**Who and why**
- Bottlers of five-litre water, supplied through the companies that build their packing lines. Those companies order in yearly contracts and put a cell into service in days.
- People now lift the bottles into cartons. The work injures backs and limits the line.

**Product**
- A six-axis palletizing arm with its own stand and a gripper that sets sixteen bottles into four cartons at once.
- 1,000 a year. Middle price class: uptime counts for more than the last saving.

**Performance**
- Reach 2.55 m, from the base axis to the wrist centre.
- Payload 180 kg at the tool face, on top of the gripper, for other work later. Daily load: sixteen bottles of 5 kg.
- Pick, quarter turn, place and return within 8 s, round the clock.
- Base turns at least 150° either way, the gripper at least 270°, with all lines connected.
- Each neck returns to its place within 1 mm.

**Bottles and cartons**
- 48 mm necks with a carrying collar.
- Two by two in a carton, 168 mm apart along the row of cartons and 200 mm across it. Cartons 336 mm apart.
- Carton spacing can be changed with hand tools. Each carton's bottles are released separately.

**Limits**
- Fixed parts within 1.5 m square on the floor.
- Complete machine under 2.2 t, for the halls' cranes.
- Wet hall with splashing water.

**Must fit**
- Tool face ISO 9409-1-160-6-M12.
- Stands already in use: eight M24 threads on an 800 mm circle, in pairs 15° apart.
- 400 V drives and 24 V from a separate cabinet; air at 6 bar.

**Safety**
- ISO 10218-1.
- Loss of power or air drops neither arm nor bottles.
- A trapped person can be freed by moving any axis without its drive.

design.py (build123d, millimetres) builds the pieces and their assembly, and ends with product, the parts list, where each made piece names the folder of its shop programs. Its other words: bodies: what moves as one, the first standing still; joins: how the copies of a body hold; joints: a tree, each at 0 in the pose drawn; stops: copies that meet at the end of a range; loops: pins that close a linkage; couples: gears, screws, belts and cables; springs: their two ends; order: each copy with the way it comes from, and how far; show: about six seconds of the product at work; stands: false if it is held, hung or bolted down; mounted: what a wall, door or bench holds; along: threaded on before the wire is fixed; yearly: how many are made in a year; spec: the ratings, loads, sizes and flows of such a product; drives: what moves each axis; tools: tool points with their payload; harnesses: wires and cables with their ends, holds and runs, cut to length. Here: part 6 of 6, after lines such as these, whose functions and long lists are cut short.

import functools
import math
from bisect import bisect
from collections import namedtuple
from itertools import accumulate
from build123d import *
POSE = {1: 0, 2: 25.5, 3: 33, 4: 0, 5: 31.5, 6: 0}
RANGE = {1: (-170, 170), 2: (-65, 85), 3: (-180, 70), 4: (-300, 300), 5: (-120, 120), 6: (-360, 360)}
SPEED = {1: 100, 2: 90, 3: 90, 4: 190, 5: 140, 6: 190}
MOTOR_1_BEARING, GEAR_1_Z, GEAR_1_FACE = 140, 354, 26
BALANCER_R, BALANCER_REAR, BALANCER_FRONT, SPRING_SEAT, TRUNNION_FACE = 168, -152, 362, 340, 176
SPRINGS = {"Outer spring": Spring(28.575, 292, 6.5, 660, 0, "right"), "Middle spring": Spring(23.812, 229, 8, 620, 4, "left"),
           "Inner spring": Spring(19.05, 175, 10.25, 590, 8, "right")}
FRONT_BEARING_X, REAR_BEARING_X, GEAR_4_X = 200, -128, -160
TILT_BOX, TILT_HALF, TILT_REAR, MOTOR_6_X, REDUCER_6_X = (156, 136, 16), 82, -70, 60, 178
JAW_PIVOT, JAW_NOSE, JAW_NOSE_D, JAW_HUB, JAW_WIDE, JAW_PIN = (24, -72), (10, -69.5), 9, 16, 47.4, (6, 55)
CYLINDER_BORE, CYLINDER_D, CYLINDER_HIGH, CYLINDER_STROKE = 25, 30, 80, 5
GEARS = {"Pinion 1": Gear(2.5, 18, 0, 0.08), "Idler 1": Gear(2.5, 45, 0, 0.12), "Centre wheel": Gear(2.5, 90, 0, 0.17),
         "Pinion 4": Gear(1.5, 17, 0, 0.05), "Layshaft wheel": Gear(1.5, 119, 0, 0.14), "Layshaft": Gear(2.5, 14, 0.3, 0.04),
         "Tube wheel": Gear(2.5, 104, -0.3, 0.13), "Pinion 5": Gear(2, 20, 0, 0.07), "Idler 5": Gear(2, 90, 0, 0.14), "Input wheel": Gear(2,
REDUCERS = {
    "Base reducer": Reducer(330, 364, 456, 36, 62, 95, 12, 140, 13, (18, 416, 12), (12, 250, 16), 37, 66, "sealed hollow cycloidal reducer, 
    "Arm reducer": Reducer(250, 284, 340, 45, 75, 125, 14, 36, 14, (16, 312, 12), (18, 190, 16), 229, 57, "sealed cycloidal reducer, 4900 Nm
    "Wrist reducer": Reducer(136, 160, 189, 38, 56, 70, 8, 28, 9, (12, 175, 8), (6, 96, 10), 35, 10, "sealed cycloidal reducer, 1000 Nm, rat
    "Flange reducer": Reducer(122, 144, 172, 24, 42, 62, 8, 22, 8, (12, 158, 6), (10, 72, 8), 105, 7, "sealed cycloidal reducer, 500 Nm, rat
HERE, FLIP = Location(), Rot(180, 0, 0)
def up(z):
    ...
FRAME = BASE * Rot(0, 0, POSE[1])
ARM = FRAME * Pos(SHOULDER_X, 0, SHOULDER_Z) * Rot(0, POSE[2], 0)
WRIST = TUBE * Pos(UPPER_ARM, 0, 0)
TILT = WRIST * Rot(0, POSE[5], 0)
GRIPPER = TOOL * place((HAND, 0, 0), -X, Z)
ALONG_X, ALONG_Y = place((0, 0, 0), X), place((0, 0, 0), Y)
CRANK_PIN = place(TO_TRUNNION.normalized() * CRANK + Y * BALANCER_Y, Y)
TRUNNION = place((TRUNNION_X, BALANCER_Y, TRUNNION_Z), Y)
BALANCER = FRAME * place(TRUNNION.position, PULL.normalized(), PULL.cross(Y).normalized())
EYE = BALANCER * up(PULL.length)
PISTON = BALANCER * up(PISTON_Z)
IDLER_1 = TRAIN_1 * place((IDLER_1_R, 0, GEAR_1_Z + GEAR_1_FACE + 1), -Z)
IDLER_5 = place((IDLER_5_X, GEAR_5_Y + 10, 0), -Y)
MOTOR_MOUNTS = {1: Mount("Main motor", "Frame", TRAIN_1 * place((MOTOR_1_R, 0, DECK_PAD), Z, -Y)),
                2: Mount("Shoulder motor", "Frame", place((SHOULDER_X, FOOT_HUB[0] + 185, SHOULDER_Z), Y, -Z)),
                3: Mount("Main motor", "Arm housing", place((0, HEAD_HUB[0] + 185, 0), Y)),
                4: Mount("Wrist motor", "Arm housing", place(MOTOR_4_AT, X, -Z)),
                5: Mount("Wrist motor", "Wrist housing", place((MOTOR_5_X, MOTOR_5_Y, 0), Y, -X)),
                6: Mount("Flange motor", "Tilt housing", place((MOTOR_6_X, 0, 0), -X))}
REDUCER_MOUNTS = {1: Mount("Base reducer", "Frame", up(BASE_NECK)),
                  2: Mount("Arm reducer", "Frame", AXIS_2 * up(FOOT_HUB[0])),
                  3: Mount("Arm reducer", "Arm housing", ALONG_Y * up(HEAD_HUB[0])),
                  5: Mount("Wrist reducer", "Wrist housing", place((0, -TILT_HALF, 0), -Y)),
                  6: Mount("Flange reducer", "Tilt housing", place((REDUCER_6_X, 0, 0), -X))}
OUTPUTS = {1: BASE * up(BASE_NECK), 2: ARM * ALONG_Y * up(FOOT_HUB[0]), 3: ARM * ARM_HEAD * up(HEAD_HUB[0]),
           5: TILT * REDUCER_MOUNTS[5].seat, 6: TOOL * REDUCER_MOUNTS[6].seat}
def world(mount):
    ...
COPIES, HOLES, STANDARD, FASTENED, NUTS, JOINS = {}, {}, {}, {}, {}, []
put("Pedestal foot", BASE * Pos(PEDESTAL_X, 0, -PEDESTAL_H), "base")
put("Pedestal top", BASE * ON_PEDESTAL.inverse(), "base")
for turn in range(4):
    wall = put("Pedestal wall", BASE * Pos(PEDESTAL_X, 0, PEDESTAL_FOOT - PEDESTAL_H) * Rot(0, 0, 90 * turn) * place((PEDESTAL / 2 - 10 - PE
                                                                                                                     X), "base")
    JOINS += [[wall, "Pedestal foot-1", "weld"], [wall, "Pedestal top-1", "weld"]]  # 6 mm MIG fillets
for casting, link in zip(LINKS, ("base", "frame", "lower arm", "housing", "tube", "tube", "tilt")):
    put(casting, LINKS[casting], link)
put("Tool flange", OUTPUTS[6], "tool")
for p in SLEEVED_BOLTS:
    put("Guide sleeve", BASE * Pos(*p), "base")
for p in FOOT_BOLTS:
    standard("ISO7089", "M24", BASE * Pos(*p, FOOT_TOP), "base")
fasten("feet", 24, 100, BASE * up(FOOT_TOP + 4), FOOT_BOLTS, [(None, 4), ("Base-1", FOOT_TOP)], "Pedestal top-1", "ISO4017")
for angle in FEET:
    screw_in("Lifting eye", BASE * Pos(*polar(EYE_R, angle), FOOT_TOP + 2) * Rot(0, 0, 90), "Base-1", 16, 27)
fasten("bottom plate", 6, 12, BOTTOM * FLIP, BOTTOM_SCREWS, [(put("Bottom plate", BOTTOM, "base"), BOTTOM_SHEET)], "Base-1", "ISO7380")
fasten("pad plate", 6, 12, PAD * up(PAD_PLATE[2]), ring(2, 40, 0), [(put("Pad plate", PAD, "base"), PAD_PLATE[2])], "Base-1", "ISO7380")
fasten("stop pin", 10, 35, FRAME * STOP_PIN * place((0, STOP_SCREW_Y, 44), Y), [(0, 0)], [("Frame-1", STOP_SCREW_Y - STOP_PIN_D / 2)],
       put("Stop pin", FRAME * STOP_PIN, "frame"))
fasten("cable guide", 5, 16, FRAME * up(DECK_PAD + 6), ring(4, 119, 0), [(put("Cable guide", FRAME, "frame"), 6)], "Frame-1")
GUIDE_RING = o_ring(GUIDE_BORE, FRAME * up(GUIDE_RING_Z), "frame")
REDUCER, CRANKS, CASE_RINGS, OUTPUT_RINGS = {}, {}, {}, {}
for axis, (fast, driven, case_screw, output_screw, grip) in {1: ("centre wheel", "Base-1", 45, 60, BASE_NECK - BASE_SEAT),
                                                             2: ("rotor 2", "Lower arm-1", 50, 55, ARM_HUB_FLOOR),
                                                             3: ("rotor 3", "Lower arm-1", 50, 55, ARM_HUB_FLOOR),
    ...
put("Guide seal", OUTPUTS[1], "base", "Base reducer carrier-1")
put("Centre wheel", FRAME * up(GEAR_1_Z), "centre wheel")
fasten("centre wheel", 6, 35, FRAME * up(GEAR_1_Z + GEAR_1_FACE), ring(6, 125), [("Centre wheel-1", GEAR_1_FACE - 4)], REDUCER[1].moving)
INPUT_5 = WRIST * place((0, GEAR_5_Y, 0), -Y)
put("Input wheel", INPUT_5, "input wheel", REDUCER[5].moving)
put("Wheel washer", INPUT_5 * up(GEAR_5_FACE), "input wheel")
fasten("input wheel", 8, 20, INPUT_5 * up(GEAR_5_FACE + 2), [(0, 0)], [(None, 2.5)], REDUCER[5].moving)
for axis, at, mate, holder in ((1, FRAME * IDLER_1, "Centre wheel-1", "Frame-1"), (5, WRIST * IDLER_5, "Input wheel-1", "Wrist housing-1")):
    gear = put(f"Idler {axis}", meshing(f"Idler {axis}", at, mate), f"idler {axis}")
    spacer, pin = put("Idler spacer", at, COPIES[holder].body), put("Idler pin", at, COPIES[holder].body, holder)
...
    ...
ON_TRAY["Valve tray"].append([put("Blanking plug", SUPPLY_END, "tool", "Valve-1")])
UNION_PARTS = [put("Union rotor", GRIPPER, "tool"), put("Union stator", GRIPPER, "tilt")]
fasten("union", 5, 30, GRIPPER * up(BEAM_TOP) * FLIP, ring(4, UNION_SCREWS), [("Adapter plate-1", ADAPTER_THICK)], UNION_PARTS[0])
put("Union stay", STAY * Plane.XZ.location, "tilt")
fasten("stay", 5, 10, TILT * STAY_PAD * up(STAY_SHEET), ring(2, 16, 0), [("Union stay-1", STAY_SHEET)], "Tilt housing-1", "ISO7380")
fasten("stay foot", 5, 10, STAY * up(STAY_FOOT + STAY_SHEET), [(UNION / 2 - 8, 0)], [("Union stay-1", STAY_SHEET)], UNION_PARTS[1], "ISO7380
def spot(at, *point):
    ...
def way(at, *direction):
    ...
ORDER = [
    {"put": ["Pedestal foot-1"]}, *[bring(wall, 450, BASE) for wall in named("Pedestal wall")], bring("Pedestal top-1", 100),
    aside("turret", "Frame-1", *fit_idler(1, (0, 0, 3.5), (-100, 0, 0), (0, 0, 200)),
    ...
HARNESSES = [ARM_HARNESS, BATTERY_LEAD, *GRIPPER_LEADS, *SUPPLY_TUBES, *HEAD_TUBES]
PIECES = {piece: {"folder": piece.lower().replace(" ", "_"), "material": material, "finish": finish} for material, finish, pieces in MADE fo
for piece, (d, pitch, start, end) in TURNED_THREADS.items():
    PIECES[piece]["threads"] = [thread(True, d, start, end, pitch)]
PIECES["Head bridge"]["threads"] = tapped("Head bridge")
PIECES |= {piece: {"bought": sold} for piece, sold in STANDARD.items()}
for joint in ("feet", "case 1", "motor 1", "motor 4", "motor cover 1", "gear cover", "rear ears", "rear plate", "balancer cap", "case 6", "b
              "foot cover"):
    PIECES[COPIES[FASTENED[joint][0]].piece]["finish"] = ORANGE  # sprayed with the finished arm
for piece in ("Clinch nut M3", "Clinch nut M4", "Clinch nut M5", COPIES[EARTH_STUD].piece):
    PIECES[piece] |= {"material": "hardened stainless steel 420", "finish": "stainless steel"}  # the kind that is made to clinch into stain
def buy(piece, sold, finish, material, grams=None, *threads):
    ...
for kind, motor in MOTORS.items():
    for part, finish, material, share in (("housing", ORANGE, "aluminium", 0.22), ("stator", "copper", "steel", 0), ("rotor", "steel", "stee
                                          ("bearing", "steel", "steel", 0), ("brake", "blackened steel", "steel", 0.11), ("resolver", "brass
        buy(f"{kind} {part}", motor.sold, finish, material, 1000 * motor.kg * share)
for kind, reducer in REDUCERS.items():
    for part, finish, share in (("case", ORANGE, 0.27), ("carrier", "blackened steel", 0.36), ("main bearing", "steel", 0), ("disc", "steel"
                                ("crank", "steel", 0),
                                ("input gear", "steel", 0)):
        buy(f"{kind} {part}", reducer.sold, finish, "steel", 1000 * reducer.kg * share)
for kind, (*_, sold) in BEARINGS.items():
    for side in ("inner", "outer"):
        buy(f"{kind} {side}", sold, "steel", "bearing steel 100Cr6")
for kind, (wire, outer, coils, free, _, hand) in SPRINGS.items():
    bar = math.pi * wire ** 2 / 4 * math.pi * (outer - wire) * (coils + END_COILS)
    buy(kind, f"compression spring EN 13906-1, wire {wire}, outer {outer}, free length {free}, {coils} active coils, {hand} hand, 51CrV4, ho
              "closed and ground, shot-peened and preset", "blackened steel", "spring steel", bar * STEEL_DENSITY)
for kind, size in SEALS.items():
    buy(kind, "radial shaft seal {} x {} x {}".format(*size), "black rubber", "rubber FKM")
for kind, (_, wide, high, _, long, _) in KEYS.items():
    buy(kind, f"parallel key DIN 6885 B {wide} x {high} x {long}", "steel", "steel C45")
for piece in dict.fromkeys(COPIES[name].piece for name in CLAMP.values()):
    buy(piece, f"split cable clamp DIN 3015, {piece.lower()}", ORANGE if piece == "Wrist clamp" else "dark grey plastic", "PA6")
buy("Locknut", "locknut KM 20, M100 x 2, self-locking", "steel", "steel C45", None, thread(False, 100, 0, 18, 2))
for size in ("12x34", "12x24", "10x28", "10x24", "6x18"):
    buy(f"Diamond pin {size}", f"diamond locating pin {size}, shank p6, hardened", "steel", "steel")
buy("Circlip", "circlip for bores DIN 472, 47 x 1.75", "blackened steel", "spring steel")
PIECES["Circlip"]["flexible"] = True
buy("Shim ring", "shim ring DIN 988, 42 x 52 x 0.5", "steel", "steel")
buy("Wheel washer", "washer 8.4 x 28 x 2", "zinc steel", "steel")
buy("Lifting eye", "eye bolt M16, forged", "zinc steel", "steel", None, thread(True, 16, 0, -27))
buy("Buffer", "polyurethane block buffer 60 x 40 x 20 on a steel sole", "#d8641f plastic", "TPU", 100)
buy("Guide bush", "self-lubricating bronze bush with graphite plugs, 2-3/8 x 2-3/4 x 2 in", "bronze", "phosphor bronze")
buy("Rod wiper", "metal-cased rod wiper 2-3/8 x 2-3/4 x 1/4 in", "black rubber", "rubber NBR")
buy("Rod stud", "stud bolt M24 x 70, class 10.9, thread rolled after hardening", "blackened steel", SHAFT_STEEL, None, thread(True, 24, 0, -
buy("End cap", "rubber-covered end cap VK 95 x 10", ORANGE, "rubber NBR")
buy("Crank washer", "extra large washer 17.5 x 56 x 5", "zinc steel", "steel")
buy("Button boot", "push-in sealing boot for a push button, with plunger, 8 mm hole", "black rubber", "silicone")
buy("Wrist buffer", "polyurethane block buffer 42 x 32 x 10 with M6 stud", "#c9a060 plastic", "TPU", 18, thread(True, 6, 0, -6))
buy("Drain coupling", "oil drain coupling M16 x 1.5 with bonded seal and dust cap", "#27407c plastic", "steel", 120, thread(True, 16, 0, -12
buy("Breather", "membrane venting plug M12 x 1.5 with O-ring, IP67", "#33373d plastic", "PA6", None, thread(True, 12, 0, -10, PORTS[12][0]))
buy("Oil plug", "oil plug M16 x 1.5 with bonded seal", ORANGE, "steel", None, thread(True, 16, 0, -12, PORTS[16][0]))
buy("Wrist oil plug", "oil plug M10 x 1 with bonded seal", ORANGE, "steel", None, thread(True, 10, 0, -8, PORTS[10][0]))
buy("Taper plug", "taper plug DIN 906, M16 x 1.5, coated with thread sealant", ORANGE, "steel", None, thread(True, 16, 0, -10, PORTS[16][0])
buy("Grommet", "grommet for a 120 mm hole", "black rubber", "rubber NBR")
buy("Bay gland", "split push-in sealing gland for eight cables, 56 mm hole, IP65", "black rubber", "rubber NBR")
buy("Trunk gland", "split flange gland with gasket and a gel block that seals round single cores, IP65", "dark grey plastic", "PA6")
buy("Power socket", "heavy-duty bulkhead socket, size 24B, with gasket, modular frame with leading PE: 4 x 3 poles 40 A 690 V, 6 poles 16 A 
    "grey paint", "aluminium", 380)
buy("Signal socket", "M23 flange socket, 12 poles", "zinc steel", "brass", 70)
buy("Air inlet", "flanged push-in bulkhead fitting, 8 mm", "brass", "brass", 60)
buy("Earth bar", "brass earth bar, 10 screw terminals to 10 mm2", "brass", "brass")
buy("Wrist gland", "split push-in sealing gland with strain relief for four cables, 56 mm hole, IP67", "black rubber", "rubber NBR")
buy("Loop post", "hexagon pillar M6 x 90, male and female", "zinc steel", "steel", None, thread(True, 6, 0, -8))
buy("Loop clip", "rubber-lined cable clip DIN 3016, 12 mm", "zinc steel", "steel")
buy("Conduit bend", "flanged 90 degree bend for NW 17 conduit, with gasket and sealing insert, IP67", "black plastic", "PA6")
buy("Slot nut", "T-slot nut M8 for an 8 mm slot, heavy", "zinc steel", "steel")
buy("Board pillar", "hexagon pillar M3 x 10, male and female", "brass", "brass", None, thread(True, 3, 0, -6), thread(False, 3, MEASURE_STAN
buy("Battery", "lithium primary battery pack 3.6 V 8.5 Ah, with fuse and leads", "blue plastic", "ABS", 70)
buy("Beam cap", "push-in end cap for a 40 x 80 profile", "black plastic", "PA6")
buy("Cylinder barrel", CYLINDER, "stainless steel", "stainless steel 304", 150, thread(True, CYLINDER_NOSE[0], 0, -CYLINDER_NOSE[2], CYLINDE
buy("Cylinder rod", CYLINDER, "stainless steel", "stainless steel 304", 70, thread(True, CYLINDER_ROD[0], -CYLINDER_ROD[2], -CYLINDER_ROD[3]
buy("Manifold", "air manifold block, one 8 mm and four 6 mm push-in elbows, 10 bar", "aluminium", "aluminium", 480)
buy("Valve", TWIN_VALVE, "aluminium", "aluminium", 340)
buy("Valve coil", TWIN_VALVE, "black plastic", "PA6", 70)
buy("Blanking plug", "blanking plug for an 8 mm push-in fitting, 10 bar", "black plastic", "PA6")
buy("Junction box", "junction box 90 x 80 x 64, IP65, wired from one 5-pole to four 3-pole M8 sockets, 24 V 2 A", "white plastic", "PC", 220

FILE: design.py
for piece, grams in (("Union rotor", 650), ("Union stator", 550)):
    buy(piece, "through-bore rotary union with slip ring, 185 bore, one air way 10 bar, five poles 24 V 2 A", "dark grey paint", "aluminium", grams)


def hinge(name, on, moves, at, **more):
    return {"name": name, "type": "hinge", "on": on, "moves": moves, "at": spot(at), "axis": way(at), **more}


def geared(follower, driver, drive):
    ratio = -GEARS[driver].teeth / GEARS[follower].teeth
    return {"follows": COPIES[f"{follower}-1"].body, "drive": drive, "ratio": ratio, "between": [f"{follower}-1", f"{driver}-1"]}


def reduced(axis, sense):
    gear = REDUCER[axis].moving
    return {"follows": COPIES[gear].body, "drive": f"axis {axis}", "ratio": sense * REDUCERS[REDUCER_MOUNTS[axis].kind].ratio,
            "between": [gear, CRANKS[axis][0]], "unit": True}


def pose(seconds, *angles):
    """A move to the controller's angles of axes 1 to 6."""
    return {"move": {f"axis {axis}": angle - POSE[axis] for axis, angle in zip(POSE, angles)}, "seconds": seconds}


def grip(opened):
    return {"move": {f"head {k}": CYLINDER_STROKE * opened for k in HEADS}, "seconds": 0.3}


JAWS = [(k, COPIES[jaw]) for k, head in HEADS.items() for jaw in head.jaws]
CYLINDER_FORCE = 250  # newtons at 6 bar, less the spring
CHAIN = ["base", "frame", "lower arm", "housing", "tube", "tilt", "tool"]
AXES = {1: OUTPUTS[1], 2: OUTPUTS[2], 3: OUTPUTS[3], 4: SPINDLE, 5: WRIST * ALONG_Y, 6: TILT * ALONG_X * up(REDUCER_6_X)}
# Rated and peak torque: the motor's, times the ratio, less the gearing's losses, and no more than the reducer bears
TORQUE = {1: (3100, 7750), 2: (4900, 12250), 3: (4670, 11600), 4: (961, 2000), 5: (961, 2400), 6: (490, 1200)}

product = {
    "name": "Six-axis palletizing arm, 180 kg, 2.55 m, with bottle gripper",
    "yearly": 1000,
    "pieces": PIECES,
    "bodies": {body: [name for name, copy in COPIES.items() if copy.body == body] for body in dict.fromkeys(copy.body for copy in COPIES.values())},
    "joins": JOINS,
    "joints": [
        *[hinge(f"axis {axis}", CHAIN[axis - 1], CHAIN[axis], at, range=[end - POSE[axis] for end in RANGE[axis]]) for axis, at in AXES.items()],
        *[hinge(f"rotor {axis}", COPIES[MOTOR[axis].fixed].body, f"rotor {axis}", world(mount)) for axis, mount in MOTOR_MOUNTS.items()],
        hinge("centre wheel", "frame", "centre wheel", FRAME * up(GEAR_1_Z)), hinge("idler 1", "frame", "idler 1", FRAME * IDLER_1 * FLIP),
        hinge("layshaft", "housing", "layshaft", LAY * up(GEAR_4_X)),
        hinge("input wheel", "tube", "input wheel", INPUT_5 * FLIP), hinge("idler 5", "tube", "idler 5", WRIST * IDLER_5 * FLIP),
        hinge("balancer swing", "frame", "balancer", FRAME * TRUNNION),
        {"name": "balancer stroke", "type": "slide", "on": "balancer", "moves": "rod", "at": spot(BALANCER, 0, 0, BALANCER_FRONT), "axis": way(BALANCER)},
        *[{"name": f"head {k}", "type": "slide", "on": "tool", "moves": f"spool {k}", "at": spot(head.at), "axis": way(head.at * FLIP), "range": [0, CYLINDER_STROKE]}
          for k, head in HEADS.items()],
        *[hinge(jaw.body, "tool", jaw.body, jaw.at * Pos(*JAW_PIVOT)) for _, jaw in JAWS]],
    "stops": [{"joint": f"head {k}", "at": end, "between": [head.rod, head.barrel]} for k, head in HEADS.items() for end in (0, CYLINDER_STROKE)],
    "loops": [{"between": ["rod", "lower arm"], "at": spot(EYE), "axis": way(ARM * CRANK_PIN)},
              *[{"between": [f"spool {k}", jaw.body], "type": "slot", "at": spot(jaw.at, *JAW_NOSE, 0), "axis": way(jaw.at), "along": way(jaw.at, 1, 0, 0)}
                for k, jaw in JAWS]],
    "couples": [reduced(1, -1), geared("Idler 1", "Centre wheel", "centre wheel"), geared("Pinion 1", "Idler 1", "idler 1"), reduced(2, 1), reduced(3, -1),
                geared("Layshaft", "Tube wheel", "axis 4"), geared("Pinion 4", "Layshaft wheel", "layshaft"),
                reduced(5, 1), geared("Idler 5", "Input wheel", "input wheel"), geared("Pinion 5", "Idler 5", "idler 5"), reduced(6, 1)],
    "springs": [{"copy": f"{name}-1", "from": ["rod", spot(PISTON, 0, 0, spring.step)], "to": ["balancer", spot(BALANCER, 0, 0, SPRING_SEAT - spring.step)]}
                for name, spring in SPRINGS.items()],
    "drives": [*[{"joint": f"axis {axis}", "by": [MOTOR[axis].fixed, MOTOR[axis].moving], "rated": rated, "peak": peak, "speed": SPEED[axis], "brake": True}
                 for axis, (rated, peak) in TORQUE.items()],
               *[{"joint": f"head {k}", "by": [head.barrel, head.rod], "rated": CYLINDER_FORCE, "peak": CYLINDER_FORCE, "speed": 50} for k, head in HEADS.items()]],
    "tools": [{"on": "Tool flange-1", "at": spot(GRIPPER), "payload_kg": 180}],
    "harnesses": HARNESSES,
    "order": ORDER,
    "stands": False,
    "mounted": ["Pedestal foot-1"],
    "show": [grip(True), pose(0.9, 0, 12, 10, 0, 68, 0), pose(1.2, -60, 10, -10, 35, 70, -45), pose(1, -100, 48, 0, 0, 42, -100), grip(False),
             pose(0.7, -100, 25, -10, 0, 75, -100), pose(1.3, 0, 12, 10, 0, 68, 0), pose(0.9, *POSE.values())],
    "spec": {"grams": 1915000, "mates": [["Tool flange-1", "PCD 160"], ["Base-1", "PCD 800"]]},
}
